**Kick-off: covered floor track for a heavy robot**

Firms that build robot cells want a seventh axis that they can set down beside a row of machine tools, bolt their own arm to and plug into their own cabinets. We will sell it to them, about 100 a year. The works cost should be near €20,000, without arm and cabinets.

**Load.** 2,000 kg rated on the carriage, arm and all it carries included. The arm weighs 1,090 kg and lifts 210 kg at 2.65 m. Its own centre of mass swings up to 0.5 m off its axis. Its foot is 640 mm square and 35 mm thick, with eight M20 screws and two 20 mm dowels. Its lines are cables of 26, 20 and 14 mm and a 10 mm air hose.

**Motion.** At least 3.8 m of working stroke, crossed in 6 s, stopping within ±0.05 mm each time. If the control fails at full speed, the track must stop the carriage by itself. The drive is 3 kW on 380 V three phase.

**Space.** At most 6.3 m long and 1.8 m wide, with the arm's foot no more than 600 mm above the floor. At most 3 t without the arm, for the customers' fork trucks.

**Site.** Chips and coolant fall on the track and must not land on its running surfaces. People step on the cover: 1 kN on one foot, anywhere. Concrete floors are up to 10 mm out of level, and anchors end up as much as 5 mm off their marks.

**Making it.** We are a machine builder with the usual machining, sheet-metal, welding and paint shops. Foundries, forges, plastics moulders, heat treaters, extruders and catalogue suppliers are within reach.

## Design

**What the arm does to the track**

The carriage will weigh about 585 kg, so some 2,585 kg moves. The outstretched arm tips it with 210 × 9.81 × 2.65 + 1,090 × 9.81 × 0.5, or about 11 kN m, in any direction. At 1 m/s², crossing 3.8 m in 6 s takes at least 0.72 m/s.

**A cover that costs no length**

Bellows would keep the guides clean. Folded to a tenth of their length, though, they would take about 0.42 m at each end for a 3.8 m stroke, and they could not bear a 1 kN step. A fixed deck adds no length, but the carriage must then reach round it.

The deck is 820 mm wide and lies on two stringers. Its corners overhang. A foot there, with its load spreading at 45°, gives a stress of 6F/t²: 167 MPa in 6 mm plate, against 235 MPa yield. In 4 mm plate it would be 375 MPa. So the deck is 6 mm chequer plate in three panels.

Under that foot a free corner sags 6 × 1,000 × 165² / (210,000 × 6³) = 3.6 mm, which would tear a bead of sealant in the 1 mm seams. Over the rails a 4 mm strap therefore lies under each seam, bedded in sealant and screwed to both panels, so that they sag together. It clears the carriage by 5 mm.

**Rack, not screw**

A 50 mm ball screw over 5 m starts to whirl near 240 rpm on simple bearings. With a 40 mm lead it would need about 1,080 rpm. A rack has no such limit and comes in 1 m lengths.

The pinion has 20 helical teeth of module 4 and advances 266.7 mm a turn. Behind a 10:1 planetary gearbox, the 3 kW motor gives 0.89 m/s at its rated 2,000 rpm and 1.33 m/s at 3,000 rpm.

- **Needed:** the rotor and gearbox, about 0.01 kg m², count as some 555 kg at the rack. With 300 N of drag, 1 m/s² takes (2,585 + 555) × 1 + 300 = 3.4 kN.
- **Available:** 14.3 N m × 10 × 0.95 / 0.0424 m = 3.2 kN rated, and 9.6 kN at the 43 N m peak.

Shuttling without a pause at top speed averages about 2.4 kN root mean square. The motor's torque curve above 2,000 rpm must confirm that.

**A straight bed from ordinary tube**

Two beams of 150 × 200 × 8 hollow section are joined by six cross members. A cast bed with 25 mm walls would add about 0.7 t, taking the track from about 2.3 t to just over 3 t, and would need a 5.5 m pattern. Beams 300 mm high would lift the arm's foot to 643 mm.

One rail can carry about 30 kN. As a point load between feet 970 mm apart, this bends a beam 0.09 mm. With four feet a side instead of six it would be 0.41 mm, which at the arm's reach is about 1.6 mm.

Welding will not leave true seats, so 30 mm bars are welded on top. The bed is stress-relieved outside, and the bars are then milled and ground to 18 mm at the seats. On the drive side the same bars carry both rail and racks, and the land between them is the shoulder for both. Rail and rack are therefore parallel from one setting.

**Six blocks under the arm**

The size 45 rails are 690 mm apart, with three blocks each at 345 mm. The worst block carries 4.2 kN of weight, 9.6 kN from tipping when the arm points toward that corner (√(8.0² + 5.3²), from 11 / (4 × 0.345) along the track and 11 / (3 × 0.69) across it) and 0.5 kN because the arm stands off centre: about 14 kN at rest.

**A carriage that bridges the deck**

A ledge lies on the blocks of each rail. Outside the deck's edges, a side bar on the plain side and three spacer blocks on the drive side rise to the top plate, which passes 31 mm above the deck. The plate spans 915 mm. At 35 mm thick it sags about 0.7 mm under 20 kN in the middle, counting only the 640 mm of its width beside the hole under the arm and neglecting the help of the arm's foot; at 25 mm it would be 1.8 mm.

A dowel and a flattened pin locate the plate on the drive side only. The plain side settles on its own rail, so the two do not fight. Four pads, milled level, take the arm's foot at 543 mm. The arm stands 50 mm off the centre line, away from the upright motor, so that its turret swings clear.

**Taking the play out of the mesh**

The gearbox sits on a plate with slots that give 3 mm each way. An M8 jack screw pushes the pinion into mesh to 0.03 mm of backlash, and four M12 screws clamp the plate. The gearbox's 3 arcmin is 0.037 mm at the pitch radius, so the lost motion is about 0.07 mm in all.

The rack faces outward, beyond the deck, under a steel strip of its own. The strip is as long as the five racks, 5,000 mm, so that they bear it all along. Run on to the end plates, it would stand out 245 mm past the last rack, and a 1 kN step there would give 327 MPa. An electric pump feeds seven lines: six to the blocks and one to a foam pinion that oils the rack.

**When the control fails**

The software limit comes first. A switch 30 mm further on takes off the torque and drops the brake, and 20 mm beyond that are the buffers. At 1.33 m/s the moving mass and rotor hold ½ × 3,140 × 1.33² = 2.8 kJ. A motor still pushing with 9.6 kN adds to that.

Two cellular polyurethane buffers stand at each end. At 120 mm long they would take 1.44 kJ apiece over 90 mm, or 2.9 kJ against 2.8 + 9.6 × 0.09 = 3.7 kJ. Rail and deck leave no height for thicker ones, so they are 200 mm long. Pressed in by the same three quarters, each takes 1.44 × 200 / 120 = 2.4 kJ over 150 mm. That makes 4.8 kJ against 2.8 + 9.6 × 0.15 = 4.2 kJ.

**Eight lines beside the bed**

The arm's four lines are joined by motor power, encoder, 24 V and earth. Side by side they take 110 mm of the cable chain's 150 mm. The 275 mm bend radius is 10.6 times the thickest cable.

Laid on its side, the loop would be 614 mm wide instead of 176 mm and the track about 2.0 m, so the chain stands upright in a trough. All plugs sit on one panel at the trough's near end. From there the lines run under the trough and come up into the chain's fixed end.

**Made a hundred times a year**

At this volume no piece pays for a mould or a pattern. Tube and flat bar are sawn, plates and brackets are laser-cut and bent, and thick carriage plates are flame-cut. The €20,000 aim keeps machining to seats, bores and a few small pieces. Rails, blocks, racks, pinion, gearbox, motor, chain and pump are catalogue parts.

**Setting it down, and getting back in**

Floor plates are anchored from a template and the bed is lowered onto them, standing on its levelling bolts. The clamp holes are 28 mm for M16, so the bed can be pushed 6 mm each way into line. The trough stands have no levelling bolts: slotted shims of 1, 2, 3 and 5 mm come with each of their feet, and their anchor holes are 12 + 2 × 5 = 22 mm under heavy washers. Rails, racks, blocks and carriage sides follow, then the gearbox with its pinion, end plates, deck, top plate, motor, trough, chain and cables. The arm follows, and the cleats that hold its lines come last.

**Check against the brief**

- **2,000 kg:** met by the drive at 1 m/s². Guide life at 14 kN a block, and the arm's own emergency stops, are to be checked with the makers' tables.
- **Arm's foot:** met, with 31 mm of M20 thread in the pads.
- **Stroke:** met, 4.14 m working, between the software limits.
- **Time:** met, 5.5 s for the whole 4.14 m at the motor's rated speed.
- **±0.05 mm:** to be tested. Lost motion alone is about ±0.035 mm.
- **Stop by itself:** to be tested. Even with the motor still pushing, the two buffers of an end have 4.2 kJ to take and can take 4.8 kJ, so one may bear up to 57% of it. Their 2.4 kJ apiece is scaled from the shorter size, and the maker must confirm it. A crash test must show that buffers two and a half times as long as they are thick stay straight. They also bulge when pressed in, and have only 4 mm free to the rail and 9 mm to the deck: the maker must give their width at 150 mm of stroke, and if it doesn't fit, the buffers or their place must change. End plates and their screws need the same crash test.
- **380 V, 3 kW:** met.
- **Size:** met. About 5.7 m long with the carriage at the far end, where the chain's loop stands out past the end plate; 1.58 m wide over floor plates and trough stands; arm's foot at 543 mm.
- **Mass:** met by estimate, to be weighed. The pieces add up to about 3,410 kg with the arm, so about 2,320 kg without.
- **Chips and coolant:** met for chips and coolant that fall straight down. The deck reaches past the blocks and the strip 2 mm past the teeth, and the deck's two seams are strapped and sealed over the rails. Mist and fine dust can enter by the open side slots.
- **1 kN step:** met on the deck, with 167 MPa at its corners, the worst places, and on the rack's strip, which the racks bear all along.
- **Floor:** not yet met for the bed. It has 12 mm between feet and floor plates and 6 mm sideways, but the floor plates' 13.5 mm anchor holes give the studs only 0.75 mm each way and don't pass the 14 mm drill that M12 bonded studs usually need. They must be opened to 16 mm, and the floor drilled through them. Met at the trough stands, with up to 11 mm of shims and 5 mm sideways.
- **Cost:** not costed. Welded tube, a fixed deck, cut sheet and catalogue drive parts serve it. Shop hours and suppliers' prices must be added up before release.

One weakness I accept: to change a guide block, the arm, the motor, the top plate, the deck above the block and an end plate must come off.

design.py (build123d, millimetres) builds the pieces and their assembly, and ends with product, the parts list, where each made piece names the folder of its shop programs. Its other words: bodies: what moves as one, the first standing still; joins: how the copies of a body hold; joints: a tree, each at 0 in the pose drawn; stops: copies that meet at the end of a range; loops: pins that close a linkage; couples: gears, screws, belts and cables; cables: drawn only; order: each copy with the way it comes from, and how far; show: about six seconds of the product at work; stands: false if it is held, hung or bolted down; carries: the load of its use; yearly: how many are made in a year; spec: the ratings, loads, sizes and flows of such a product; drives: what moves each axis; tools: tool points with their payload; unit: two parts of one bought reducer or screw. Part 1 of 4:

FILE: design.py
"""Covered floor track for a heavy robot: a seventh axis with a rack drive and a cable chain.

x runs across the track toward the chain, y along it from the near end plate, z up from the floor.
"""

import math

from build123d import *


LENGTH = 5500  # between the end plates
BEAM_W, BEAM_H = 150, 200
BEAM_WALL, BEAM_R = 8, 16
BEAM_X, BEAM_Z = 325, 90  # centre line, underside
BEAM_SIDE, BEAM_MID, BEAM_TOP = BEAM_X + BEAM_W / 2, BEAM_Z + BEAM_H / 2, BEAM_Z + BEAM_H
FLANGE_T, FLANGE_EAR_TOP, FLANGE_DROP = 20, 225, 20
BEAM_L = LENGTH - 2 * FLANGE_T
CROSS_W, CROSS_H, CROSS_WALL, CROSS_R, CROSS_Z = 200, 100, 5, 10, 115
CROSS_L = 2 * BEAM_X - BEAM_W
VENT_D, FLANGE_VENT_D = 6, 20  # closed tubes breathe in the furnace

# Feet
FEET, FOOT_PITCH = 6, 970
FOOT_Y = [LENGTH / 2 + (i - (FEET - 1) / 2) * FOOT_PITCH for i in range(FEET)]
FOOT_Z, FOOT_T, FOOT_L, FOOT_OUT = 30, 20, 200, 78
FOOT_IN = 110  # reach under the beam
FOOT_BOLT_X, FOOT_BOLT_PITCH, FOOT_BOLT_L = 42, 60, 100
CLAMP_HOLE_D, CLAMP_WASHER = 28, (17, 45, 6)  # the bed can be pushed 6 each way into line before it is clamped
GUSSET_T, GUSSET_H, GUSSET_TIP, GUSSET_TOE = 15, 130, 12, 26
GUSSET_EYE, GUSSET_EYE_D = (34, 38), 20
FLOOR_T, FLOOR_L, FLOOR_OUT, FLOOR_IN, FLOOR_R = 18, 300, 150, 66, 15
FLOOR_ANCHORS = [(FOOT_BOLT_X + x, y) for x in (-78, 78) for y in (-130, 130)]
ANCHOR_PROUD = 40  # 110 more of each stud are bonded into the floor and are left off

# Guides: profile rails and flanged blocks of size 45. Rails and racks are drawn against milled shoulders while they are screwed down
PAD_T, PAD_LAND, PAD_BAR = 18, 25, 30  # the seats, the shoulders that the blocks pass over, and the bar as it is welded on
RAIL_PAD_W = 70
RACK_PAD_X0, RACK_PAD_W = 280, 200
SEAT_Z = BEAM_TOP + PAD_T
RAIL_X, RAIL_W, RAIL_H = 345, 45, 38
RAIL_EDGE = RAIL_X + RAIL_W / 2
RAIL_HOLES, RAIL_PITCH = (30, 22), 105  # two matched lengths a side, their joints staggered
RAIL_BORE_D, RAIL_BORE_DEPTH, RAIL_CAP_T = 20, 17, 4
RAIL_L = [count * RAIL_PITCH for count in RAIL_HOLES]
PAD_L = sum(RAIL_L)
# Each pad is in three lengths, as far as the gantry mill reaches before the bed is moved along its table
PAD_SEAMS, PAD_GAP = (-PAD_L / 2, -8 * RAIL_PITCH, 8 * RAIL_PITCH, PAD_L / 2), 1
RAIL_SCREW_Y = [(i + 0.5) * RAIL_PITCH - PAD_L / 2 for i in range(sum(RAIL_HOLES))]
BLOCK_W, BLOCK_H, BLOCK_L, BLOCK_STEEL_L, BLOCK_LIFT = 120, 60, 140, 97, 9.5
BLOCK_HOLES = [(x, y) for x in (-50, 50) for y in (-40, 40)]
BLOCK_FLANGE_T, BLOCK_BODY_W, BLOCK_PLAY = 22, 86, 0.05
NIPPLE_L, NIPPLE_DROP = 13, 10
BLOCK_Y = (-345, 0, 345)

# Rack and pinion, module 4 helical
MODULE, PRESSURE, TEETH, ROOT_R = 4, 20, 20, 1.5
BACKLASH = 0.03  # set with the jack screw; with the gearbox's 3 arcmin the lost motion is 0.07
RACKS, RACK_L, RACK_TEETH, RACK_SIZE = 5, 1000, 75, 39
RACK_GAP = 0.3  # each rack is so much short, so that a companion rack can set the pitch across its joint
TOOTH_PITCH = RACK_L / RACK_TEETH
HELIX = math.degrees(math.acos(math.pi * MODULE / TOOTH_PITCH))  # 19.53 degrees
PITCH_X = 491
RACK_BACK = MODULE - RACK_SIZE  # from the pitch line
RACK_Y = [(i - (RACKS - 1) / 2) * RACK_L for i in range(RACKS)]
RACK_HOLE_X, RACK_HOLE_PITCH, RACK_HOLE_D, RACK_BORE_D, RACK_BORE_DEPTH = RACK_BACK + 12, 125, 10, 15, 9
RACK_SCREWS = [(RACK_HOLE_X, (i - 3.5) * RACK_HOLE_PITCH) for i in range(8)]
RACK_DOWELS = [(RACK_HOLE_X, y) for y in (-470, 470)]
RACK_COVER_SCREWS = [(RACK_HOLE_X, y) for y in (-375, 375)]
RACK_DOWEL_D, RACK_DOWEL_L, DOWEL_SUNK = 8, 50, 15
STRIP_X0, STRIP_W, STRIP_T, STRIP_L = 452, 45, 10, RACKS * RACK_L  # the racks bear it all along
PINION_R = TEETH * TOOTH_PITCH / (2 * math.pi)
PINION_FACE, PINION_L, PINION_HUB_D, PINION_BORE = 40, 85, 60, 40
PINION_GRIP = 0.03  # shrunk onto its shaft, it holds 1,100 N m against a peak of 410; the key is only a safeguard
PINION_Z = SEAT_Z - 3  # runs 2 clear of the rack's cover
KEY_W, KEY_H, KEY_L, KEY_SUNK, KEYWAY_TO = 12, 8, 70, 5, 23.3  # DIN 6885 A
RETAINER_D, RETAINER_T, RETAINER_BORE = 50, 12, 17
OILER_TEETH, OILER_BORE, OILER_BACKLASH = 17, 12, 0.4
OILER_R = OILER_TEETH * TOOTH_PITCH / (2 * math.pi)
AXLE_HEX, AXLE_STUD_L, AXLE_TAIL, AXLE_PLAY, AXLE_DUCT_D, AXLE_PORT_D = 19, 16, 8, 0.06, 6, 3
AXLE_RELIEF_D, AXLE_RELIEF_W, CLIP_GROOVE_D, CLIP_T = 9.4, 3, 9, 1.1
FITTING_H, FITTING_STUD_L, FITTING_BORE = 16, 6, 3

# End plates and buffers
END_W, END_Z, END_TOP, END_T, END_R = 900, 30, 505, 20, 25
END_BOLTS = [(320, 120), (320, 240)]
END_HOLES, END_HOLE_D = [(420, 116), (420, 204)], 14  # for joining on a further bed
# The two buffers of an end stop the carriage, its rated load and the motor's rotor from full speed, even if the motor still pushes
BUFFER_Z, BUFFER_D, BUFFER_L, BUFFER_STUD_L = 390, 80, 200, 35

# Deck
DECK_W, DECK_T, DECK_TOP = 820, 6, 445
DECK_Z = DECK_TOP - DECK_T
SEAMS, SEAM_GAP = (0, 1975, 4000, LENGTH), 1
DECK_ROWS = ((25, 990, 1950), (2000, 2670, 3330, 3975), (4025, 4750, 5475))
TREAD_L, TREAD_W, TREAD_H, TREAD_PITCH, TREAD_BAND = 27, 8, 0.3, 40, 3
SEAM_STRAP, SEAM_STRAP_X = (160, 50, 4), 330  # under the seams, from the stringers out to the deck's edges
SEAM_STRAP_SCREWS = [(x, y) for x in (-55, 55) for y in (-15, 15)]
STRINGER_X, STRINGER, STRINGER_WALL, STRINGER_R = 220, 50, 6, 12
STRINGER_Z = DECK_Z - STRINGER / 2
POST_L = DECK_Z - STRINGER - CROSS_Z - CROSS_H
CAP_T = 12
STRINGER_L = LENGTH - 2 * CAP_T

# Carriage; y is taken from its middle
CARRIAGE_Y, CARRIAGE_L = 4850, 900
STRIKER_Y = 430  # the faces that meet the buffers lie back under the top plate
TRAVEL = (BUFFER_L + STRIKER_Y - CARRIAGE_Y, LENGTH - BUFFER_L - STRIKER_Y - CARRIAGE_Y)
PLATE_X0, PLATE_X1, PLATE_Z, PLATE_T = -490, 690, 476, 35
PLATE_TOP = PLATE_Z + PLATE_T
PLATE_SEAT, PLATE_SEAT_PLAY = 3, 2  # two seats milled into its underside, for side bar and spacers
PLATE_SEAT_Z = PLATE_Z + PLATE_SEAT
PLATE_EYE_D = 260  # lightening hole under the arm
STRIKER, STRIKER_T, STRIKER_SCREW_X = BUFFER_D, 12, (-24, 24)
LEDGE_Z, LEDGE_T, LEDGE_L, LEDGE_IN = SEAT_Z + BLOCK_H, 39, 2 * (STRIKER_Y - STRIKER_T), 275
LEDGE_STEP, LEDGE_EDGE = 5.5, RAIL_X + BLOCK_W / 2  # the blocks' seat is milled into its underside and leaves them a shoulder
LEDGE_UNDER, LEDGE_TOP = LEDGE_Z - LEDGE_STEP, LEDGE_Z + LEDGE_T
LEDGE_OUT, BULGE_OUT, BULGE_Y, BULGE_RUN = 560, 665, (-150, 250), 15
BAR_W, BAR_H = 50, 157
BAR_X = PLATE_X0 + BAR_W / 2
BAR_SCREW_Y = (-400, -200, 0, 200, 400)
SPACER_X, SPACER_W, SPACER_L, SPACER_H = 450, 60, 110, PLATE_SEAT_Z - LEDGE_TOP
SPACER_Y, SPACER_SCREW_Y = (-350, -95, 350), (-32, 32)
PLATE_SCREWS = [(BAR_X, y) for y in BAR_SCREW_Y] + [(SPACER_X, y + dy) for y in SPACER_Y for dy in SPACER_SCREW_Y]
# A dowel and a flattened pin locate the top plate on the drive side alone; the plain side finds its place on its own rail
PLATE_DOWELS = [(SPACER_X, y) for y in SPACER_Y[::2]]
PLATE_BORE_D, PLATE_BORE_DEPTH, PLATE_DOWEL_D, PLATE_DOWEL_L, PLATE_DOWEL_HOLE = 26, 17, 12, 36, 20
PLATE_LEAD_IN, PIN_LAND = 1, 3
OIL_HOLE_X, OIL_HOLE_Y, OIL_HOLE_D = 423, -205, 20
ARM_PAD, ARM_PAD_T, ARM_PAD_AT, ARM_PAD_R = 220, 32, 210, 15
ARM_PAD_SCREWS, ARM_PAD_DOWEL, ARM_PAD_VENT = [(80, 5), (5, 80)], (60, 60), (-60, -60)
ARM_DOWEL_D, ARM_DOWEL_L = 20, 40
ARM_SCREW_L, ARM_WASHER = 70, (21, 37, 4)  # 31 of thread in the pad
ARM_X, ARM_Z = -50, PLATE_TOP + ARM_PAD_T  # the arm stands off the centre line, so that its turret swings clear of the motor
COVER_T, COVER_R, COVER_H, COVER_FLAP, COVER_LIP, COVER_NOTCH = 2.5, 2.5, 200, 100, 45, 8
COVER_SCREW_IN, COVER_SCREW_Y = 25, (-210, 0, 210)

# Drive
DRIVE_X, DRIVE_Y, OILER_X, OILER_Y = PITCH_X + PINION_R, 110, PITCH_X + OILER_R, -65
MOUNT_W, MOUNT_L, MOUNT_T, MOUNT_R = 146, 260, 14, 10
MOUNT_SLOTS, SLOT_W, SLOT_L = [(x, y) for x in (-52, 52) for y in (-106, 106)], 13.5, 19.5
LEDGE_WINDOW, LEDGE_WINDOW_SHIFT = (156, 150), 3  # longer outward, to draw the pinion out of mesh
PLATE_WINDOW, WINDOW_R = (200, 280), 20
GEARBOX_Z, GEARBOX, GEARBOX_PILOT, GEARBOX_PCD, GEARBOX_H, RATIO = LEDGE_TOP + MOUNT_T, 140, 130, 165, 178, 10
GEARBOX_NOSE, GEARBOX_SHAFT_L, GEARBOX_FLANGE_T = 30, 112, 15
MOTOR_Z, MOTOR, MOTOR_PILOT, MOTOR_PCD, MOTOR_H, MOTOR_FLANGE_T = GEARBOX_Z + GEARBOX_H, 180, 114.3, 200, 200, 18
MOTOR_SHAFT_D, MOTOR_SHAFT_L = 35, 79
COLLAR_R, COLLAR_H, COLLAR_TOP, COLLAR_SEAT = 42, 24, GEARBOX_H - 12, 10
COLLAR_SCREW = (29, COLLAR_TOP - COLLAR_H / 2)
POWER_PLUG, ENCODER_PLUG = (135, 60), (105, 17)  # out from the axis, and up from flange and cap
MOTOR_RATED, MOTOR_PEAK, MOTOR_RPM, EFFICIENCY = 14.3, 43, 3000, 0.95  # N m, N m, highest speed
JACK_X, JACK_W, JACK_L, JACK_H, JACK_SCREW_Y = 640, 24, 64, 18, (-20, 20)
JACK_Z, JACK_SCREW_L = MOUNT_T / 2 + 1, 60
GUARD_X, GUARD_W, GUARD_Y, GUARD_L, GUARD_Z = 660, 175, 40, 320, 276  # the box round both pinions, from its outer wall
GUARD_T, GUARD_R, GUARD_EAR, GUARD_NOTCH, GUARD_SCREW_X = 2, 2, 28, 6, (520, 640)
GUARD_H, GUARD_STEP, GUARD_STEP_H = LEDGE_UNDER - GUARD_Z, 17, 26  # its ends pass the rack and its pad at 5

# Overtravel and home. The carriage meets the software limit, 30 further on the switch, which takes the drive's torque off and drops
# its brake, and 20 beyond that the buffers
FLAG_Y, FLAG_W, FLAG_TOP, FLAG_OUT, FLAG_LEG = (235, LENGTH - 235), 170, 262, 200, 80  # holds the switch until the buffers are pressed in
FLAG_T, FLAG_R = 6, 14  # bears a foot of 1 kN at its tip
FLAG_SCREW_Z, FLAG_SCREW_Y = 220, (-35, 35)
SWITCH_Y, SWITCH_OUT, SWITCH_D, SWITCH_L, SWITCH_GAP = (-395, -330, 330), 28, 18, 55, 4  # home, near limit, far limit
HANGER_W, HANGER_T, HANGER_R, HANGER_Z, HANGER_FOOT, HANGER_SCREW_Y = 40, 4, 4, 290, 48, (-10, 10)

# Oil pump, distributor and junction box on the top plate
PUMP_X, PUMP_Y, PUMP_W, PUMP_D, PUMP_LIFT, TANK_H = 590, -365, 200, 140, 10, 155
HEAD_W, HEAD_D, HEAD_H, LID_T = 165, 120, 135, 14
UPRIGHT_W, UPRIGHT_T, UPRIGHT_R, UPRIGHT_H, UPRIGHT_FOOT = 150, 4, 4, 260, 60
UPRIGHT_SCREW_X, UPRIGHT_SCREW_Z, UPRIGHT_SCREW_OUT = (-50, 50), 235, 38
UPRIGHT_Y = PUMP_Y + PUMP_D / 2
MANIFOLD_X, MANIFOLD_Y, MANIFOLD_L, MANIFOLD_W, MANIFOLD_H = 335, -410, 170, 24, 25
OUTLETS, OUTLET_PITCH, OUTLET_H, MANIFOLD_SCREW_X = 7, 18, 20, (-75, 75)
BOX_X, BOX_Y, BOX, BOX_SCREW_X = 536, 365, (110, 80, 55), (-62, 62)

# Cleats for the arm's cables and the plain side's oil lines
CLEAT_T, CLEAT_PINCH = 15, 0.3
CABLE_CLEAT_X, CABLE_CLEAT_Y, CABLE_CLEAT_L, CABLE_CLEAT_H, CABLE_CLEAT_SCREWS = (-120, 250), 386, 122, 34, (-53, 53)
CLEAT_ARCHES = {"air": -39, "arm encoders": -21, "wrist power": 2, "arm power": 31}
PIPE_CLEAT_X, PIPE_CLEAT_Y, PIPE_CLEAT_L, PIPE_CLEAT_H, PIPE_CLEAT_SCREWS = (-310, 130), -363, 60, 10, (-21, 21)
PIPE_D, PIPE_PITCH = 4, 7

# Trough and cable chain
TROUGH_X, TROUGH_W, TROUGH_H, TROUGH_T, TROUGH_R, TROUGH_LIP = 822, 210, 154, 2, 2, 14
TROUGH_ENDS = (35, *SEAMS[1:3], LENGTH - 35)
STAND_W, STAND_H, STAND_L, STAND_FOOT, STAND_T, STAND_R = 120, 66, 290, 65, 6, 8  # the cables run through it
STAND_ANCHOR_X, STAND_IN = (-182, 182), 50
STAND_HOLE_D, STAND_WASHER = 22, (13, 35, 5)  # for studs up to 5 off their marks; the shims under the feet, up to 11, are left off
STAND_Y = (TROUGH_ENDS[0] + STAND_IN, *TROUGH_ENDS[1:3], TROUGH_ENDS[3] - STAND_IN)
STAND_SCREWS = [(x, y) for x in (-50, 50) for y in (-25, 25)]
WALL_SCREW_IN, WALL_SCREW_Z = 25, (125, 180)
STRAP_W, STRAP_H, STRAP_T, STRAP_R = 100, 144, 6, 10  # two rise from each stand, beside the trough's walls
LINER_W, LINER_T = 200, 1  # bare galvanised strip on which the chain lies
TROUGH_Z = STAND_H
LINER_TOP = TROUGH_Z + TROUGH_T + LINER_T
CHAIN_W, CHAIN_IN, CHAIN_H, CHAIN_PITCH, CHAIN_PIN_D, CHAIN_PLAY = 176, 150, 64, 150, 24, 0.3  # one link spans two lids
CHAIN_R, CHAIN_BAR_T, CHAIN_BAR_SUNK = 275, 4, 4
CHAIN_SHIELD, CHAIN_SHIELD_T = (-13, 11), 1.7  # curved about the pin, it closes the lids' gaps
CHAIN_Y, CHAIN_Z = 2220, LINER_TOP + CHAIN_H / 2  # first pin; the fixed end begins over the second stand
LOWER_LINKS, BEND_HINGES, UPPER_LINKS = 21, round(math.pi * CHAIN_R / CHAIN_PITCH), 1
CHAIN_SWING = 180 / BEND_HINGES  # from link to link, as the loop lies between trough and shelf
# A link stops on its outer lid when straight, and on its inner lid at this angle
CHAIN_STOP = 2 * math.degrees(math.asin(CHAIN_PITCH / (2 * CHAIN_R)))
CHAIN_BAR_GAP = (CHAIN_H - 2 * CHAIN_BAR_SUNK) * math.tan(math.radians(CHAIN_STOP / 2))
LINKS = LOWER_LINKS + BEND_HINGES - 1 + UPPER_LINKS
CHAIN_RISE = CHAIN_PITCH / math.tan(math.radians(CHAIN_SWING / 2))
TOW_Y = CHAIN_Y + (LOWER_LINKS - UPPER_LINKS) * CHAIN_PITCH - CARRIAGE_Y  # last pin
FIXED_END_L, MOVING_END_L, END_WALL_IN, END_SCREW_X = 210, 110, 70, (-79, 79)
END_LID_BACK = 8  # the moving end pivots both ways, so that the upper run can't pry on the shelf
FIXED_END_SCREW_Y, MOVING_END_SCREW_Y = (-165, -55), (55, 95)
LANES = {"24 V": (-57, 10), "motor": (-43, 14), "encoder": (-29, 10), "earth": (-19, 6),  # place across the chain, and diameter
         "air": (-9, 10), "arm encoders": (5, 14), "wrist power": (24, 20), "arm power": (49, 26)}
COMB_L, COMB_T, COMB_DROP, COMB_BACK, TIE_W = 24, 4, 11, 34, 5  # strain relief at both ends
# Two slots in the trough's floor: the cables go down behind the connectors and come up in the fixed end
DROP_Y, DROP, DROP_R = (218, CHAIN_Y - 107), (132, 136), 10
SHELF_T, SHELF_R, SHELF_W, SHELF_X0, SHELF_X1 = 6, 8, 100, 610, 925  # it ends short of the last pin, where the last link swings down
SHELF_Y, SHELF_TOP = TOW_Y - MOVING_END_L + SHELF_W / 2, CHAIN_Z + CHAIN_RISE - CHAIN_H / 2
SHELF_SCREWS = [(x, y) for x in (625, 650) for y in (-30, 30)]

# The connector panel closes the trough's near end, flush between its walls, where hands reach its plugs and levers
PANEL_H, PANEL_T, PANEL_R, PANEL_FLANGE = 148, 3, 3, 40
PANEL_Y, PANEL_Z, PANEL_W = TROUGH_ENDS[0], TROUGH_Z + TROUGH_H - PANEL_H / 2, TROUGH_W - 2 * TROUGH_T
CONNECTOR_Z = {"arm power": 99, "wrist power": 151}  # heavy-duty connectors of size 24B
CONNECTOR_WINDOW, CONNECTOR_SCREWS = (112, 35), [(x, z) for x in (-65, 65) for z in (-16, 16)]
CONNECTOR_L, CONNECTOR_W, CONNECTOR_FLANGE_T, CONNECTOR_BACK = 142, 43, 4, 15
SHELL_W, SHELL_H, SHELL_THREAD, GLAND_X, GLAND_L = 50, 35, 12, 36, 30
SOCKET_X = {"24 V": -76, "motor": -38, "encoder": 0, "air": 38, "arm encoders": 76}  # round M23 sockets and the air coupling
SOCKET_Z, SOCKET_D, SOCKET_PITCH, SOCKET_THREAD, SOCKET_BACK, SOCKET_NUT_T = 199, 25, 1.5, 12, 32, 5

# Earth points: x and y on the top plate, y and z on beam and trough
PLATE_EARTH, BEAM_EARTH, TROUGH_EARTH = (662, 165), (2470, 130), (2335, 110)
LUG_T, LUG_L, LUG_R = 1.5, 24, 3.5

# The arm: a bought six-axis robot of the 210 kg class, which the track carries
ARM_FOOT, ARM_FOOT_T, ARM_NECK_Z, ARM_TABLE_Z = 640, 35, 205, 280
ARM_NECK_R, ARM_SKIRT_R, ARM_SKIRT_Z, ARM_BOX = 222, 296, 170, (310, 200, 160)  # the connector box: out from the axis, width and height
SHOULDER_OUT, SHOULDER_Z, LOWER_ARM_L, ELBOW_UP, FOREARM_L, WRIST_L = 300, 615, 1075, 215, 1280, 215
ARM_LEAN = 60  # the lower arm leans back; the forearm is level
SHOULDER_SIDE, ELBOW_SIDE, ELBOW_NOSE, WRIST_SIDE, RING_T, ARM_GAP = 40, 125, 330, -65, 25, 0.1
LINK_HUB_R, LINK_HEAD_R, LINK_HUB_X, LINK_OUT, LINK_EDGE_R = 196, 125, 215, 308, 12
ARM_MOTOR, ARM_MOTOR_L, WRIST_MOTOR, WRIST_MOTOR_L = 174, 175, 100, 150
WRIST_R, WRIST_FACE, FOREARM_R, FOREARM_RING = 100, 90, 92, (-975, -925)
ARM_HEAD_D, ARM_HEAD_SUNK, HARNESS_D, MOTOR_PLUG = 18, 14, 44, (-122, 140)  # the plug: out from a motor's axis, and along it

# Screws: clearance hole, tap drill and pitch by size
CLEAR = {4: 4.5, 5: 5.5, 6: 6.6, 8: 9, 10: 11, 12: 13.5, 16: 17.5, 20: 22}
PITCH = {4: 0.7, 5: 0.8, 6: 1, 8: 1.25, 10: 1.5, 12: 1.75, 16: 2, 20: 2.5}
CORE = {4: 3.3, 5: 4.2, 6: 5, 8: 6.8, 10: 8.5, 12: 10.2, 16: 14, 20: 17.5}
THREAD_DEPTH = {5: 10, 6: 16, 8: 22, 12: 20, 16: 35}  # blind holes; the drill goes three pitches deeper
SINK_D = {5: 11.2, 8: 17.9, 10: 22.4}  # ISO 10642
WASHER = {12: (13, 24, 2.5), 20: (21, 37, 3)}  # ISO 7089
HEX = {6: (10, 4, 5.2), 8: (13, 5.3, 6.8), 10: (16, 6.4, 8.4), 12: (18, 7.5, 10.8), 16: (24, 10, 14.8)}  # across flats, head, nut
CLINCH = {6: (8.7, 11, 4)}  # hole, body and height of a clinch nut
DOWEL_GRIP = 0.02  # a pressed dowel's hole is reamed so much under size, and the one that it slides into so much over
EDGE_BREAK = 0.3  # pieces too large to tumble have their cut edges broken with a flap disc before they are painted

BASE = (Align.CENTER, Align.CENTER, Align.MIN)
HANG = (Align.CENTER, Align.CENTER, Align.MAX)


# Features that several pieces share


def corners(pcd):
    """Four holes on a pitch circle, on the diagonals."""
    a = pcd / 2 * math.cos(math.radians(45))
    return [(x, y) for x in (-a, a) for y in (-a, a)]


def holes(points, d, plane=Plane.XY, depth=None):
    with Locations(plane), Locations(*points):
        Hole(d / 2, depth)


def blind_threads(points, size, plane):
    holes(points, size, plane, THREAD_DEPTH[size])
    holes(points, CORE[size], plane, THREAD_DEPTH[size] + 3 * PITCH[size])


def sunk_holes(points, size, plane):
    with Locations(plane), Locations(*points):
        CounterSinkHole(CLEAR[size] / 2, SINK_D[size] / 2, counter_sink_angle=90)


def break_edges(*faces):
    chamfer([edge for face in faces for edge in face.edges()], EDGE_BREAK)


def tube_section(w, h, wall, r):
    with BuildSketch() as section:
        RectangleRounded(w, h, r)
        RectangleRounded(w - 2 * wall, h - 2 * wall, r - wall, mode=Mode.SUBTRACT)
    return section.sketch


def bent_section(line, t, r):
    """Sheet of thickness t along the corners of its middle line, with inside radius r."""
    with BuildSketch() as section:
        with BuildLine():
            FilletPolyline(*line, radius=r + t / 2)
        trace(line_width=t)
    return section.sketch


def outline(points):
    with BuildSketch() as section:
        with BuildLine():
            Polyline(*points, close=True)
        make_face()
    return section.sketch


def across_y(section, length):
    """Extrudes a section in x and z along y, to both sides."""
    extrude(Plane.XZ * section, amount=length / 2, both=True)


def folded_strip(line, t, r, length):
    """Sheet folded along y, with its cut edges broken."""
    with BuildPart() as strip:
        across_y(bent_section(line, t, r), length)
        tips = [strip.faces().sort_by_distance((x, 0, z))[0] for x, z in (line[0], line[-1])]
        break_edges(*tips, *strip.faces().filter_by(Plane.XZ))
    return strip.part


def rod_x(x0, x1, r, y=0, z=0, mode=Mode.ADD):
    with Locations(((x0 + x1) / 2, y, z)):
        Cylinder(r, abs(x1 - x0), rotation=(0, 90, 0), mode=mode)


def rod_y(y0, y1, r, x=0, z=0, mode=Mode.ADD):
    with Locations((x, (y0 + y1) / 2, z)):
        Cylinder(r, abs(y1 - y0), rotation=(90, 0, 0), mode=mode)


def rod_z(z0, z1, r, x=0, y=0, mode=Mode.ADD):
    with Locations((x, y, (z0 + z1) / 2)):
        Cylinder(r, abs(z1 - z0), mode=mode)


def block(x, y, z, mode=Mode.ADD):
    with Locations((sum(x) / 2, sum(y) / 2, sum(z) / 2)):
        Box(abs(x[1] - x[0]), abs(y[1] - y[0]), abs(z[1] - z[0]), mode=mode)


def turned(profile):
    """Revolves a profile of (radius, z) about z."""
    revolve(Plane.XZ * outline(profile), axis=Axis.Z)


# Bed


def make_plain_beam():
    with BuildPart() as beam:
        across_y(tube_section(BEAM_W, BEAM_H, BEAM_WALL, BEAM_R), BEAM_L)
    return beam.part


BEAM_FLAG_HOLES = [(y + dy - LENGTH / 2, FLAG_SCREW_Z - BEAM_MID) for y in FLAG_Y for dy in FLAG_SCREW_Y]
BEAM_EARTH_HOLE = (BEAM_EARTH[0] - LENGTH / 2, BEAM_EARTH[1] - BEAM_MID)


def make_drive_beam():
    with BuildPart() as beam:
        across_y(tube_section(BEAM_W, BEAM_H, BEAM_WALL, BEAM_R), BEAM_L)
        holes(BEAM_FLAG_HOLES, 8, Plane.YZ.offset(BEAM_W / 2), BEAM_WALL + 1)
        holes([BEAM_EARTH_HOLE], 6, Plane.YZ.offset(BEAM_W / 2), BEAM_WALL + 1)
    return beam.part


FLANGE_BOLTS = [(x - BEAM_X, z - BEAM_MID) for x, z in END_BOLTS]
FLANGE_HOLES = [(x - BEAM_X, z - BEAM_MID) for x, z in END_HOLES]


def make_beam_flange():
    """Closes a beam's end and takes the end plate; the origin is on the beam's axis."""
    w, h, ear, top = BEAM_W / 2, BEAM_H / 2, END_W / 2 - BEAM_X, FLANGE_EAR_TOP - BEAM_MID
    with BuildPart() as flange:
        with BuildSketch() as plate:
            add(outline([(-w, -h - FLANGE_DROP), (ear, -h - FLANGE_DROP), (ear, top), (w, top), (w, h), (-w, h)]))
            fillet(plate.vertices(), 12)
        extrude(amount=FLANGE_T)
        holes(FLANGE_BOLTS, 20)
        holes(FLANGE_HOLES, END_HOLE_D)
        holes([(0, 0)], FLANGE_VENT_D)
    return flange.part


def make_cross_member():
    with BuildPart() as member:
        extrude(Plane.YZ * tube_section(CROSS_W, CROSS_H, CROSS_WALL, CROSS_R), amount=CROSS_L / 2, both=True)
        holes([(0, 0)], VENT_D, Plane.XY.offset(-CROSS_H / 2), CROSS_WALL + 1)
    return member.part


LEVEL_BOLTS = [(FOOT_BOLT_X, -FOOT_BOLT_PITCH), (FOOT_BOLT_X, FOOT_BOLT_PITCH)]
CLAMP_BOLT = (FOOT_BOLT_X, 0)


def make_foot_plate():
    """The origins of foot plate, gusset and floor plate lie under the beam's outer face."""
    with BuildPart() as plate:
        block((-FOOT_IN, FOOT_OUT), (-FOOT_L / 2, FOOT_L / 2), (0, FOOT_T))
        holes(LEVEL_BOLTS, 16)
        holes([CLAMP_BOLT], CLAMP_HOLE_D)
    return plate.part


def make_gusset():
    seat = BEAM_Z - FOOT_Z
    with BuildPart() as gusset:
        extrude(outline([(-FOOT_IN, 0), (FOOT_OUT, 0), (FOOT_OUT, GUSSET_TOE), (GUSSET_TIP, GUSSET_H), (0, GUSSET_H),
                         (0, seat), (-FOOT_IN, seat)]), amount=GUSSET_T, dir=(0, 0, 1))
        holes([GUSSET_EYE], GUSSET_EYE_D)
    return gusset.part


def make_floor_plate():
    with BuildPart() as plate:
        with BuildSketch(), Locations(((FLOOR_OUT - FLOOR_IN) / 2, 0)):
            RectangleRounded(FLOOR_OUT + FLOOR_IN, FLOOR_L, FLOOR_R)
        extrude(amount=FLOOR_T)
        holes([CLAMP_BOLT], 16)
        holes(FLOOR_ANCHORS, CLEAR[12])
    return plate.part


def on_racks(points):
    """Points of one rack, repeated for all, from the middle of the bed."""
    return [(PITCH_X + x, y0 + y) for y0 in RACK_Y for x, y in points]


def pad_middle(n):
    return (PAD_SEAMS[n] + PAD_SEAMS[n + 1]) / 2


def pad_ends(n):
    half = (PAD_SEAMS[n + 1] - PAD_SEAMS[n] - PAD_GAP) / 2
    return -half, half


def on_pad(n, points):
    """Those of the bed's points that lie on one length of pad, from its middle."""
    return [(x, y - pad_middle(n)) for x, y in points if PAD_SEAMS[n] < y < PAD_SEAMS[n + 1]]


# Pads are milled, ground and drilled once they are welded on; where a drill runs on into the piece below is left off
RAIL_PAD_X = (-RAIL_X - RAIL_PAD_W / 2, -RAIL_X + RAIL_PAD_W / 2)
RACK_PAD_X, RACK_EDGE, LAND_EDGE = (RACK_PAD_X0, RACK_PAD_X0 + RACK_PAD_W), PITCH_X + RACK_BACK, RAIL_X + BLOCK_BODY_W / 2 + 4
PAD_PROPS = [((LAND_EDGE + RACK_EDGE) / 2, y) for y in (-700, 0, 700)]  # the overhang is screwed to props while it is milled


def rail_pad(n):
    """x is taken from the track's centre line."""
    with BuildPart() as pad:
        block(RAIL_PAD_X, pad_ends(n), (0, PAD_T))
        block((RAIL_PAD_X[0], -RAIL_EDGE), pad_ends(n), (PAD_T, PAD_LAND))
        holes(on_pad(n, [(-RAIL_X, y) for y in RAIL_SCREW_Y]), 12)
    return pad.part


def rack_pad(n):
    """The land between its seats is the shoulder of both the datum rail and the racks."""
    with BuildPart() as pad:
        block(RACK_PAD_X, pad_ends(n), (0, PAD_T))
        block((RAIL_EDGE, LAND_EDGE), pad_ends(n), (PAD_T, PAD_LAND))
        block((LAND_EDGE, RACK_EDGE), pad_ends(n), (PAD_T, PAD_BAR))
        holes(PAD_PROPS, CLEAR[6])
        holes(on_pad(n, [(RAIL_X, y) for y in RAIL_SCREW_Y]), 12)
        holes(on_pad(n, on_racks(RACK_SCREWS)), 8)
        holes(on_pad(n, on_racks(RACK_DOWELS)), RACK_DOWEL_D - DOWEL_GRIP)  # drilled and reamed through the racks, once these are set
    return pad.part


def make_end_rail_pad():
    return rail_pad(0)


def make_rail_pad():
    return rail_pad(1)


def make_near_rack_pad():
    return rack_pad(0)


def make_rack_pad():
    return rack_pad(1)


def make_far_rack_pad():
    return rack_pad(2)


def make_deck_post():
    with BuildPart() as post:
        extrude(tube_section(STRINGER, STRINGER, STRINGER_WALL, STRINGER_R), amount=POST_L)
        holes([(0, POST_L / 2)], VENT_D, Plane.YZ.offset(-STRINGER / 2), STRINGER_WALL + 1)
    return post.part


STRINGER_HOLES = [(0, y - LENGTH / 2) for rows in DECK_ROWS for y in rows]


def make_stringer():
    with BuildPart() as stringer:
        across_y(tube_section(STRINGER, STRINGER, STRINGER_WALL, STRINGER_R), STRINGER_L)
        holes(STRINGER_HOLES, 6, Plane.XY.offset(STRINGER / 2), STRINGER_WALL + 1)
        holes([(0, 0)], VENT_D, Plane.XY.offset(-STRINGER / 2), STRINGER_WALL + 1)
    return stringer.part


def make_stringer_cap():
    with BuildPart() as cap:
        with BuildSketch():
            RectangleRounded(STRINGER, STRINGER, STRINGER_R)
        extrude(amount=CAP_T)
        holes([(0, 0)], 10)
    return cap.part


def both_sides(points):
    return [(side * x, y) for side in (1, -1) for x, y in points]


def make_end_plate():
    """Its y is the height above the floor; its top face looks outward."""
    with BuildPart() as plate:
        with BuildSketch() as blank:
            with Locations((0, (END_Z + END_TOP) / 2)):
                Rectangle(END_W, END_TOP - END_Z)
            fillet(blank.vertices().group_by(Axis.Y)[-1], END_R)
            fillet(blank.vertices().group_by(Axis.Y)[0], END_R / 2)
        extrude(amount=END_T)
        holes(both_sides(END_BOLTS), CLEAR[20])
        holes(both_sides(END_HOLES), END_HOLE_D)
        holes(both_sides([(RAIL_X, BUFFER_Z)]), CLEAR[12])
        break_edges(*plate.faces().filter_by(Plane.XY))
        sunk_holes(both_sides([(STRINGER_X, STRINGER_Z)]), 10, Plane.XY.offset(END_T))
    return plate.part


# Deck


def deck_length(n):
    return SEAMS[n + 1] - SEAMS[n] - SEAM_GAP


def deck_middle(n):
    return (SEAMS[n] + SEAMS[n + 1]) / 2


SEAM_SCREWS = both_sides([(SEAM_STRAP_X + x, seam + y) for seam in SEAMS[1:3] for x, y in SEAM_STRAP_SCREWS])


def deck_screws(n):
    """Those into the stringers, and those into the straps under the panel's seams."""
    in_straps = [(x, y - deck_middle(n)) for x, y in SEAM_SCREWS if SEAMS[n] < y < SEAMS[n + 1]]
    return both_sides([(STRINGER_X, y - deck_middle(n)) for y in DECK_ROWS[n]]) + in_straps


def tread_rows(n):
    count = int(2 * deck_length(n) // TREAD_PITCH) - 1
    return [(k - (count - 1) / 2) * TREAD_PITCH / 2 for k in range(count)]


def treads(n, k):
    """The places of one row's treads: every other row is staggered and lies the other way. They are ground off under the screws."""
    y, count = tread_rows(n)[k], DECK_W // TREAD_PITCH - k % 2
    row = [((i - (count - 1) / 2) * TREAD_PITCH, y) for i in range(count)]
    return [Location((*p, DECK_T), 45 if k % 2 else 135) for p in row if all(math.dist(p, screw) > TREAD_PITCH / 2 for screw in deck_screws(n))]


def deck_blank(n):
    with BuildPart() as blank:
        Box(DECK_W, deck_length(n), DECK_T, align=BASE)
        chamfer(blank.edges(), EDGE_BREAK)
        holes(deck_screws(n), CLEAR[6])
    return blank.part


def deck_panel(n):
    with BuildPart() as tread:
        extrude(outline([(TREAD_L / 2, 0), (0, TREAD_W / 2), (-TREAD_L / 2, 0), (0, -TREAD_W / 2)]), amount=TREAD_H, taper=45)
    foot, *skin = tread.faces().sort_by(Axis.Z)
    *faces, top = deck_blank(n).faces().sort_by(Axis.Z)
    # The treads rise from the top face, in bands of a few rows.
    rows, half = tread_rows(n), deck_length(n) / 2
    between = [y - TREAD_PITCH / 4 for y in rows[TREAD_BAND::TREAD_BAND]]
    ends = [-half, *(y for y in between if all(abs(y - screw) > CLEAR[6] for _, screw in deck_screws(n))), half]
    for y0, y1 in zip(ends, ends[1:]):
        band = (top & Pos(0, (y0 + y1) / 2, DECK_T) * Face.make_rect(DECK_W, y1 - y0)).face()
        places = [place for k, y in enumerate(rows) if y0 < y < y1 for place in treads(n, k)]
        faces.append(Face(band.outer_wire(), [*band.inner_wires(), *(place * foot.outer_wire() for place in places)]))
        faces += [place * side for place in places for side in skin]
    return Solid(Shell(faces))


def make_near_deck():
    return deck_panel(0)


def make_middle_deck():
    return deck_panel(1)


def make_far_deck():
    return deck_panel(2)


def make_seam_strap():
    """Bedded in sealant under a seam, it joins the two panels where they overhang the rails."""
    with BuildPart() as strap:
        Box(*SEAM_STRAP, align=HANG)
        chamfer(strap.edges(), EDGE_BREAK)
        holes(SEAM_STRAP_SCREWS, 6)
    return strap.part


# Guides


def rail_section(play=0):
    w, h = RAIL_W / 2 + play, RAIL_H + play
    half = [(w - 1, 0), (w, 1), (w, 11 + play), (w - 6, 17 + play), (w - 6, 21 - play), (w, 27 - play), (w, h - 5), (w - 5, h)]
    return outline(half + [(-x, z) for x, z in reversed(half)])


def rail_length(n):
    with BuildPart() as rail:
        across_y(rail_section(), RAIL_L[n])
        with Locations((0, 0, RAIL_H)), GridLocations(0, RAIL_PITCH, 1, RAIL_HOLES[n]):
            CounterBoreHole(7, RAIL_BORE_D / 2, RAIL_BORE_DEPTH)
    return rail.part


def make_rail():
    return rail_length(0)


def make_short_rail():
    return rail_length(1)


def make_rail_cap():
    """Driven in flush with the rail's top, for the wipers to seal on."""
    r = RAIL_BORE_D / 2
    with BuildPart() as cap:
        turned([(0, -RAIL_CAP_T), (r - 0.5, -RAIL_CAP_T), (r, 0.5 - RAIL_CAP_T), (r, 0), (0, 0)])
    return cap.part


def make_guide_block():
    """With its end caps, wipers and oil nipple; the origin is on the rail's seat."""
    body, steel = (-BLOCK_BODY_W / 2, BLOCK_BODY_W / 2), (-BLOCK_STEEL_L / 2, BLOCK_STEEL_L / 2)
    with BuildPart() as guide:
        block((-BLOCK_W / 2, BLOCK_W / 2), steel, (BLOCK_H - BLOCK_FLANGE_T, BLOCK_H))
        block(body, steel, (BLOCK_LIFT, BLOCK_H))
        block((body[0] + 1, body[1] - 1), (-BLOCK_L / 2, BLOCK_L / 2), (BLOCK_LIFT, BLOCK_H - 1))
        extrude(Plane.XZ * rail_section(BLOCK_PLAY), amount=BLOCK_L, both=True, mode=Mode.SUBTRACT)
        rod_y(-BLOCK_L / 2 - NIPPLE_L, -BLOCK_L / 2, 5, z=BLOCK_H - NIPPLE_DROP)
        holes(BLOCK_HOLES, 12, Plane.XY.offset(BLOCK_H), BLOCK_FLANGE_T)
    return guide.part


# Rack and pinion: catalogue parts, hardened and ground to quality 6. The radii in the rack's roots are left off


def make_rack():
    """Right-hand teeth toward +x; the origin is in the middle of the pitch line. Each end is cut through a gap.

    The fitter reams its dowel holes together with the pad, and taps its soft back for the cover.
    """
    flank = math.tan(math.radians(PRESSURE)) / math.cos(math.radians(HELIX))
    tip, root = TOOTH_PITCH / 4 - MODULE * flank, TOOTH_PITCH / 4 + 1.25 * MODULE * flank
    lead = Vector(0, math.tan(math.radians(HELIX)), 1) * RACK_SIZE
    end = (RACK_L - RACK_GAP) / 2
    points = [(RACK_BACK, -end), (-1.25 * MODULE, -end)]
    for k in range(RACK_TEETH):
        y = (k + 0.5) * TOOTH_PITCH - RACK_L / 2
        points += [(-1.25 * MODULE, y - root), (MODULE, y - tip), (MODULE, y + tip), (-1.25 * MODULE, y + root)]
    points += [(-1.25 * MODULE, end), (RACK_BACK, end)]
    top = Plane.XY.offset(RACK_SIZE / 2)
    with BuildPart() as rack:
        extrude(Pos(-lead / 2) * outline(points), amount=lead.length, dir=lead)
        with Locations((RACK_BACK, 0, -RACK_SIZE / 2)):
            Box(2, 2 * RACK_L, 2, rotation=(0, 45, 0), mode=Mode.SUBTRACT)  # clears the corner of its seat
        with Locations(top), Locations(*RACK_SCREWS):
            CounterBoreHole(RACK_HOLE_D / 2, RACK_BORE_D / 2, RACK_BORE_DEPTH)
        holes(RACK_DOWELS, RACK_DOWEL_D - DOWEL_GRIP)
        blind_threads(RACK_COVER_SCREWS, 5, top)
    return rack.part


def make_rack_dowel():
    """Tapped at its upper end, so that it can be drawn."""
    with BuildPart() as dowel:
        add(make_dowel(RACK_DOWEL_D, RACK_DOWEL_L))
        holes([(0, 0)], CORE[5], Plane.XY.offset(RACK_DOWEL_L), 12)
    return dowel.part


def make_rack_cover():
    with BuildPart() as cover:
        block((STRIP_X0, STRIP_X0 + STRIP_W), (-STRIP_L / 2, STRIP_L / 2), (0, STRIP_T))
        break_edges(*cover.faces().filter_by(Plane.XZ))
        sunk_holes(on_racks(RACK_COVER_SCREWS), 5, Plane.XY.offset(STRIP_T))
    return cover.part


def helical_teeth(teeth, backlash):
    """A left-hand involute wheel on z = 0; at half its width a tooth points along +x."""
    r = teeth * TOOTH_PITCH / (2 * math.pi)
    pressure = math.atan(math.tan(math.radians(PRESSURE)) / math.cos(math.radians(HELIX)))
    base, tip, root = r * math.cos(pressure), r + MODULE, r - 1.25 * MODULE
    twist = math.degrees(PINION_FACE * math.tan(math.radians(HELIX)) / r)

    def point(radius, k, side, flare=0):
        roll = math.acos(min(base / radius, 1))
        half = (TOOTH_PITCH / 2 - backlash) / (2 * r) + math.tan(pressure) - pressure - math.tan(roll) + roll + flare / radius
        return Vector(radius, 0).rotate(Axis.Z, 360 * k / teeth + side * math.degrees(half) + twist / 2)

    radii = [base + (tip - base) * (i / 5) ** 1.5 for i in range(6)]
    with BuildSketch() as section:
        with BuildLine():
            for k in range(teeth):
                for side in (-1, 1):
                    ThreePointArc(point(root, k, side, ROOT_R), point(root + ROOT_R / 2, k, side, 0.28 * ROOT_R), point(base, k, side))
                    Spline(*[point(radius, k, side) for radius in radii])
                RadiusArc(point(tip, k, -1), point(tip, k, 1), -tip)
                RadiusArc(point(root, k, 1, ROOT_R), point(root, k + 1, -1, ROOT_R), -root)
        make_face()
    return Solid.extrude_linear_with_rotation(section.face(), (0, 0, 0), (0, 0, PINION_FACE), -twist)


def make_pinion():
    with BuildPart() as pinion:
        add(helical_teeth(TEETH, BACKLASH))
        hub = PINION_HUB_D / 2
        turned([(0, PINION_FACE), (hub, PINION_FACE), (hub, PINION_L - 1), (hub - 1, PINION_L), (0, PINION_L)])
        bore = PINION_BORE / 2
        revolve(Plane.XZ * outline([(0, 0), (bore, 0), (bore, PINION_L - 1), (bore + 1, PINION_L), (0, PINION_L)]),
                axis=Axis.Z, mode=Mode.SUBTRACT)
        block((0, KEYWAY_TO), (-KEY_W / 2, KEY_W / 2), (0, PINION_L), Mode.SUBTRACT)
    return pinion.part


def make_pinion_retainer():
    r = RETAINER_D / 2
    with BuildPart() as retainer:
        turned([(RETAINER_BORE / 2, 0), (r, 0), (r, RETAINER_T - 1), (r - 1, RETAINER_T), (RETAINER_BORE / 2, RETAINER_T)])
    return retainer.part


def make_pinion_key():
    with BuildPart() as key:
        with BuildSketch(Plane.YZ):
            SlotOverall(KEY_L, KEY_W, rotation=90)
        extrude(amount=KEY_H)
    return key.part


def make_oiling_pinion():
    with BuildPart() as wheel:
        add(helical_teeth(OILER_TEETH, OILER_BACKLASH))
        holes([(0, 0)], OILER_BORE)
    return wheel.part


# Heights on the oiler axle, down from the ledge's underside
AXLE_SHOULDER = PINION_Z + PINION_FACE + 0.3 - LEDGE_UNDER
AXLE_WASHER = PINION_Z - WASHER[12][2] - LEDGE_UNDER
AXLE_GROOVE = AXLE_WASHER - CLIP_T - 0.05
AXLE_END = PINION_Z - AXLE_TAIL - LEDGE_UNDER
AXLE_PORT = AXLE_SHOULDER - 12


def make_oiler_axle():
    """Screws into the ledge from below; oil runs down its duct and out into the foam wheel."""
    journal, neck, groove = (OILER_BORE - AXLE_PLAY) / 2, AXLE_RELIEF_D / 2, CLIP_GROOVE_D / 2
    with BuildPart() as axle:
        turned([(0, AXLE_END), (journal - 0.5, AXLE_END), (journal, AXLE_END + 0.5), (journal, AXLE_GROOVE),
                (groove, AXLE_GROOVE), (groove, AXLE_WASHER), (journal, AXLE_WASHER), (journal, 0), (neck, 0),
                (neck, AXLE_RELIEF_W), (6, AXLE_RELIEF_W), (6, AXLE_STUD_L - 1), (5, AXLE_STUD_L), (0, AXLE_STUD_L)])
        with BuildSketch():
            RegularPolygon(AXLE_HEX / 2, 6, major_radius=False)
        extrude(amount=AXLE_SHOULDER)
        rod_z(AXLE_PORT - AXLE_PORT_D, AXLE_STUD_L, AXLE_DUCT_D / 2, mode=Mode.SUBTRACT)
        rod_x(0, OILER_BORE, AXLE_PORT_D / 2, z=AXLE_PORT, mode=Mode.SUBTRACT)
    return axle.part


def make_oiler_fitting():
    with BuildPart() as fitting:
        with BuildSketch():
            RegularPolygon(5, 6, major_radius=False)
        extrude(amount=FITTING_H)
        rod_z(-FITTING_STUD_L, 0, 3)
        holes([(0, 0)], FITTING_BORE)
    return fitting.part


def make_drive_plate():
    with BuildPart() as plate:
        with BuildSketch():
            RectangleRounded(MOUNT_W, MOUNT_L, MOUNT_R)
            Circle(GEARBOX_PILOT / 2, mode=Mode.SUBTRACT)
            with Locations(*MOUNT_SLOTS):
                SlotOverall(SLOT_L, SLOT_W, mode=Mode.SUBTRACT)
        extrude(amount=MOUNT_T)
        chamfer(plate.edges().filter_by(GeomType.CIRCLE).group_by(Axis.Z)[-1].sort_by(SortBy.RADIUS)[-1], 0.5)
        holes(corners(GEARBOX_PCD), CLEAR[10])
    return plate.part

def make_jack_block():
    with BuildPart() as jack:
        Box(JACK_W, JACK_L, JACK_H, align=BASE)
        holes([(0, y) for y in JACK_SCREW_Y], CLEAR[8])
        holes([(0, JACK_Z)], 8, Plane.YZ)
    return jack.part


def make_gearbox_case():
    """Planetary gearbox of size 140; the origin is in the middle of its mounting face."""
    with BuildPart() as case:
        with BuildSketch():
            RectangleRounded(GEARBOX, GEARBOX, 10)
        extrude(amount=GEARBOX_FLANGE_T)
        r, pilot = GEARBOX / 2, GEARBOX_PILOT / 2 - 0.02
        turned([(0, -GEARBOX_NOSE), (pilot - 8, -GEARBOX_NOSE), (pilot, -MOUNT_T - 4), (pilot, 1), (r - 2, 1), (r - 2, 60),
                (r, 60), (r, 110), (r - 6, 110), (r - 6, 135), (0, 135)])
        with BuildSketch(Plane.XY.offset(GEARBOX_H)):
            RectangleRounded(MOTOR, MOTOR, 12)
        extrude(amount=-48)
        rod_z(-GEARBOX_NOSE, 0, 27.55, mode=Mode.SUBTRACT)
        rod_z(-15.05, 88, 50.05, mode=Mode.SUBTRACT)
        rod_z(88, GEARBOX_H, 28.05, mode=Mode.SUBTRACT)
        rod_z(COLLAR_TOP - COLLAR_H - 1, GEARBOX_H, COLLAR_R + 1, mode=Mode.SUBTRACT)
        rod_z(GEARBOX_H - 5, GEARBOX_H, MOTOR_PILOT / 2, mode=Mode.SUBTRACT)
        rod_y(-MOTOR, 0, 8, *COLLAR_SCREW, mode=Mode.SUBTRACT)  # way in for the collar's screw
        holes(corners(GEARBOX_PCD), CLEAR[10], Plane.XY, GEARBOX_FLANGE_T)
        holes(corners(MOTOR_PCD), 12, Plane.XY.offset(GEARBOX_H), 24)
    return case.part


KEY_Z = PINION_Z + PINION_L / 2 - GEARBOX_Z


def make_gearbox_output():
    """Planet carrier and output shaft."""
    shaft, shoulder = (PINION_BORE + PINION_GRIP) / 2, PINION_Z + PINION_L - GEARBOX_Z
    with BuildPart() as output:
        turned([(0, -GEARBOX_SHAFT_L), (shaft - 1, -GEARBOX_SHAFT_L), (shaft, 1 - GEARBOX_SHAFT_L), (shaft, shoulder),
                (27.5, shoulder), (27.5, -15), (50, -15), (50, 87.95), (12.05, 87.95), (12.05, 55), (0, 55)])
        with BuildSketch(Plane.YZ.offset(PINION_BORE / 2 - KEY_SUNK)), Locations((0, KEY_Z)):
            SlotOverall(KEY_L, KEY_W, rotation=90)
        extrude(amount=KEY_H, mode=Mode.SUBTRACT)
        holes([(0, 0)], 16, Plane.XY.offset(-GEARBOX_SHAFT_L), 36)
    return output.part


def make_gearbox_input():
    """Sun shaft and the slit hub that clamps the motor's shaft."""
    top, neck, bottom = COLLAR_TOP, COLLAR_TOP - COLLAR_H, GEARBOX_H - MOTOR_SHAFT_L - 2
    with BuildPart() as hub:
        turned([(0, 56), (12, 56), (12, 88.05), (28, 88.05), (28, neck), (COLLAR_R, neck), (COLLAR_R, top), (MOTOR_SHAFT_D / 2, top),
                (MOTOR_SHAFT_D / 2, bottom), (0, bottom)])
        block((0, COLLAR_R), (-1, 1), (top - 2 * COLLAR_H, top), Mode.SUBTRACT)
        rod_y(-COLLAR_R, -COLLAR_SEAT, 7, *COLLAR_SCREW, mode=Mode.SUBTRACT)
        rod_y(-COLLAR_SEAT, 0, CLEAR[8] / 2, *COLLAR_SCREW, mode=Mode.SUBTRACT)
        rod_y(0, COLLAR_R, 4, *COLLAR_SCREW, mode=Mode.SUBTRACT)
    return hub.part


def servo_body(size, length):
    """The square body of a servo motor, its corners cut back for the screws."""
    with BuildSketch() as section:
        Rectangle(size, size)
        chamfer(section.vertices(), 0.32 * size)
    extrude(section.sketch, amount=length)


def make_motor_stator():
    with BuildPart() as motor:
        with BuildSketch():
            RectangleRounded(MOTOR, MOTOR, 12)
        extrude(amount=MOTOR_FLANGE_T)
        servo_body(MOTOR, MOTOR_H)
        rod_z(-4, 0, MOTOR_PILOT / 2 - 0.02)
        block((MOTOR / 2, MOTOR / 2 + 12), (-22, 22), (POWER_PLUG[1] - 22, POWER_PLUG[1] + 22))
        rod_x(MOTOR / 2, POWER_PLUG[0], 17, z=POWER_PLUG[1])
        rod_z(-4, MOTOR_H, MOTOR_SHAFT_D / 2 + 0.05, mode=Mode.SUBTRACT)
        rod_z(29.95, 140.05, 50.5, mode=Mode.SUBTRACT)
        rod_z(164.9, 177.1, 60.5, mode=Mode.SUBTRACT)
        holes(corners(MOTOR_PCD), CLEAR[12], Plane.XY, MOTOR_FLANGE_T)
    return motor.part


def make_motor_rotor():
    """Shaft, magnet drum and brake disc."""
    with BuildPart() as rotor:
        rod_z(-MOTOR_SHAFT_L, MOTOR_H - 2, MOTOR_SHAFT_D / 2)
        rod_z(30, 140, 50)
        rod_z(165, 177, 60)
    return rotor.part


def encoder_cap(size):
    r = size / 2
    turned([(0, 0), (0.92 * r, 0), (0.88 * r, 0.36 * r), (0.5 * r, 0.42 * r), (0.42 * r, 0.75 * r), (0, 0.75 * r)])


def make_motor_encoder():
    with BuildPart() as cap:
        encoder_cap(MOTOR)
        rod_x(0, ENCODER_PLUG[0], 12, z=ENCODER_PLUG[1])
    return cap.part


# Carriage: x is taken from the track's centre line, y from the carriage's middle

LEDGE_SCREWS = [(RAIL_X + x, y0 + y) for y0 in BLOCK_Y for x, y in BLOCK_HOLES]
LEDGE_FIXINGS = [(OIL_HOLE_X, y) for y in (-260, 260)]  # for the mill's table
STRIKER_SCREWS = [(RAIL_X + x, BUFFER_Z - LEDGE_Z) for x in STRIKER_SCREW_X]
CLAMP_SCREWS = [(DRIVE_X + x, DRIVE_Y + y) for x, y in MOUNT_SLOTS]
JACK_SCREWS = [(JACK_X, DRIVE_Y + y) for y in JACK_SCREW_Y]
GUARD_SCREWS = [(x, GUARD_Y + side * (GUARD_L + GUARD_EAR + 4) / 2) for side in (-1, 1) for x in GUARD_SCREW_X]
HANGER_SCREWS = [(y + dy, LEDGE_T / 2) for y in SWITCH_Y for dy in HANGER_SCREW_Y]


def mirrored(points, side):
    return [(side * x, y) for x, y in points]


def ledge_features(side):
    """The blocks' seat, which lies on z = 0, and the holes that both ledges have."""
    block((side * LEDGE_IN, side * LEDGE_EDGE), (-LEDGE_L / 2, LEDGE_L / 2), (-LEDGE_STEP, 0), Mode.SUBTRACT)
    holes(mirrored(LEDGE_SCREWS, side), CLEAR[12])
    holes([(side * OIL_HOLE_X, OIL_HOLE_Y)], OIL_HOLE_D)
    holes(mirrored(LEDGE_FIXINGS, side), CLEAR[6])
    for end in (1, -1):
        blind_threads(mirrored(STRIKER_SCREWS, side), 8, Plane.XZ.offset(end * LEDGE_L / 2))


def make_plain_ledge():
    with BuildPart() as ledge:
        block((PLATE_X0 + BAR_W, -LEDGE_IN), (-LEDGE_L / 2, LEDGE_L / 2), (-LEDGE_STEP, LEDGE_T))
        chamfer(ledge.edges(), EDGE_BREAK)
        ledge_features(-1)
    return ledge.part


LEDGE_BELOW = Plane.XY.rotated((180, 0, 0)).offset(LEDGE_STEP)


def make_drive_ledge():
    y0, y1, end = *BULGE_Y, LEDGE_L / 2
    with BuildPart() as ledge:
        with BuildSketch(Plane.XY.offset(-LEDGE_STEP)):
            add(outline([(LEDGE_IN, -end), (LEDGE_OUT, -end), (LEDGE_OUT, y0 - BULGE_RUN), (BULGE_OUT, y0), (BULGE_OUT, y1),
                         (LEDGE_OUT, y1 + BULGE_RUN), (LEDGE_OUT, end), (LEDGE_IN, end)]))
            with Locations((DRIVE_X + LEDGE_WINDOW_SHIFT, DRIVE_Y)):
                RectangleRounded(*LEDGE_WINDOW, WINDOW_R / 2, mode=Mode.SUBTRACT)
        extrude(amount=LEDGE_STEP + LEDGE_T, dir=(0, 0, 1))
        break_edges(*ledge.faces().filter_by(Plane.XY))
        ledge_features(1)
        holes(CLAMP_SCREWS, 12)
        blind_threads([(OILER_X, -OILER_Y)], 12, LEDGE_BELOW)  # the oiler's axle from below
        blind_threads([(OILER_X, OILER_Y)], 6, Plane.XY.offset(LEDGE_T))  # and its fitting from above
        holes([(OILER_X, OILER_Y)], CORE[6])  # the oil's way between them
        blind_threads(JACK_SCREWS, 8, Plane.XY.offset(LEDGE_T))
        blind_threads(HANGER_SCREWS, 6, Plane.YZ.offset(LEDGE_OUT))
        blind_threads([(x, -y) for x, y in GUARD_SCREWS], 6, LEDGE_BELOW)
    return ledge.part


def make_side_bar():
    with BuildPart() as bar:
        Box(BAR_W, CARRIAGE_L, BAR_H, align=HANG)
        chamfer(bar.edges(), EDGE_BREAK)
        blind_threads([(0, y) for y in BAR_SCREW_Y], 16, Plane.XY)
    return bar.part


def make_spacer_block():
    with BuildPart() as spacer:
        Box(SPACER_W, SPACER_L, SPACER_H, align=HANG)
        blind_threads([(0, y) for y in SPACER_SCREW_Y], 16, Plane.XY)
        holes([(0, 0)], PLATE_DOWEL_D - DOWEL_GRIP, Plane.XY, PLATE_DOWEL_HOLE)
    return spacer.part


def make_plate_pin():
    """Its upper half bears on two narrow lands only, across the line to the dowel."""
    r = PLATE_DOWEL_D / 2
    with BuildPart() as pin:
        add(make_dowel(PLATE_DOWEL_D, PLATE_DOWEL_L))
        with BuildSketch(Plane.XY.offset(PLATE_DOWEL_L / 2)):
            Circle(2 * r)
            add(outline([(r, -PIN_LAND / 2), (r, PIN_LAND / 2), (0, r - 1.5), (-r, PIN_LAND / 2), (-r, -PIN_LAND / 2), (0, 1.5 - r)]), mode=Mode.SUBTRACT)
        extrude(amount=PLATE_DOWEL_L / 2, mode=Mode.SUBTRACT)
    return pin.part


STRIKER_HOLES = [(x, 0) for x in STRIKER_SCREW_X]
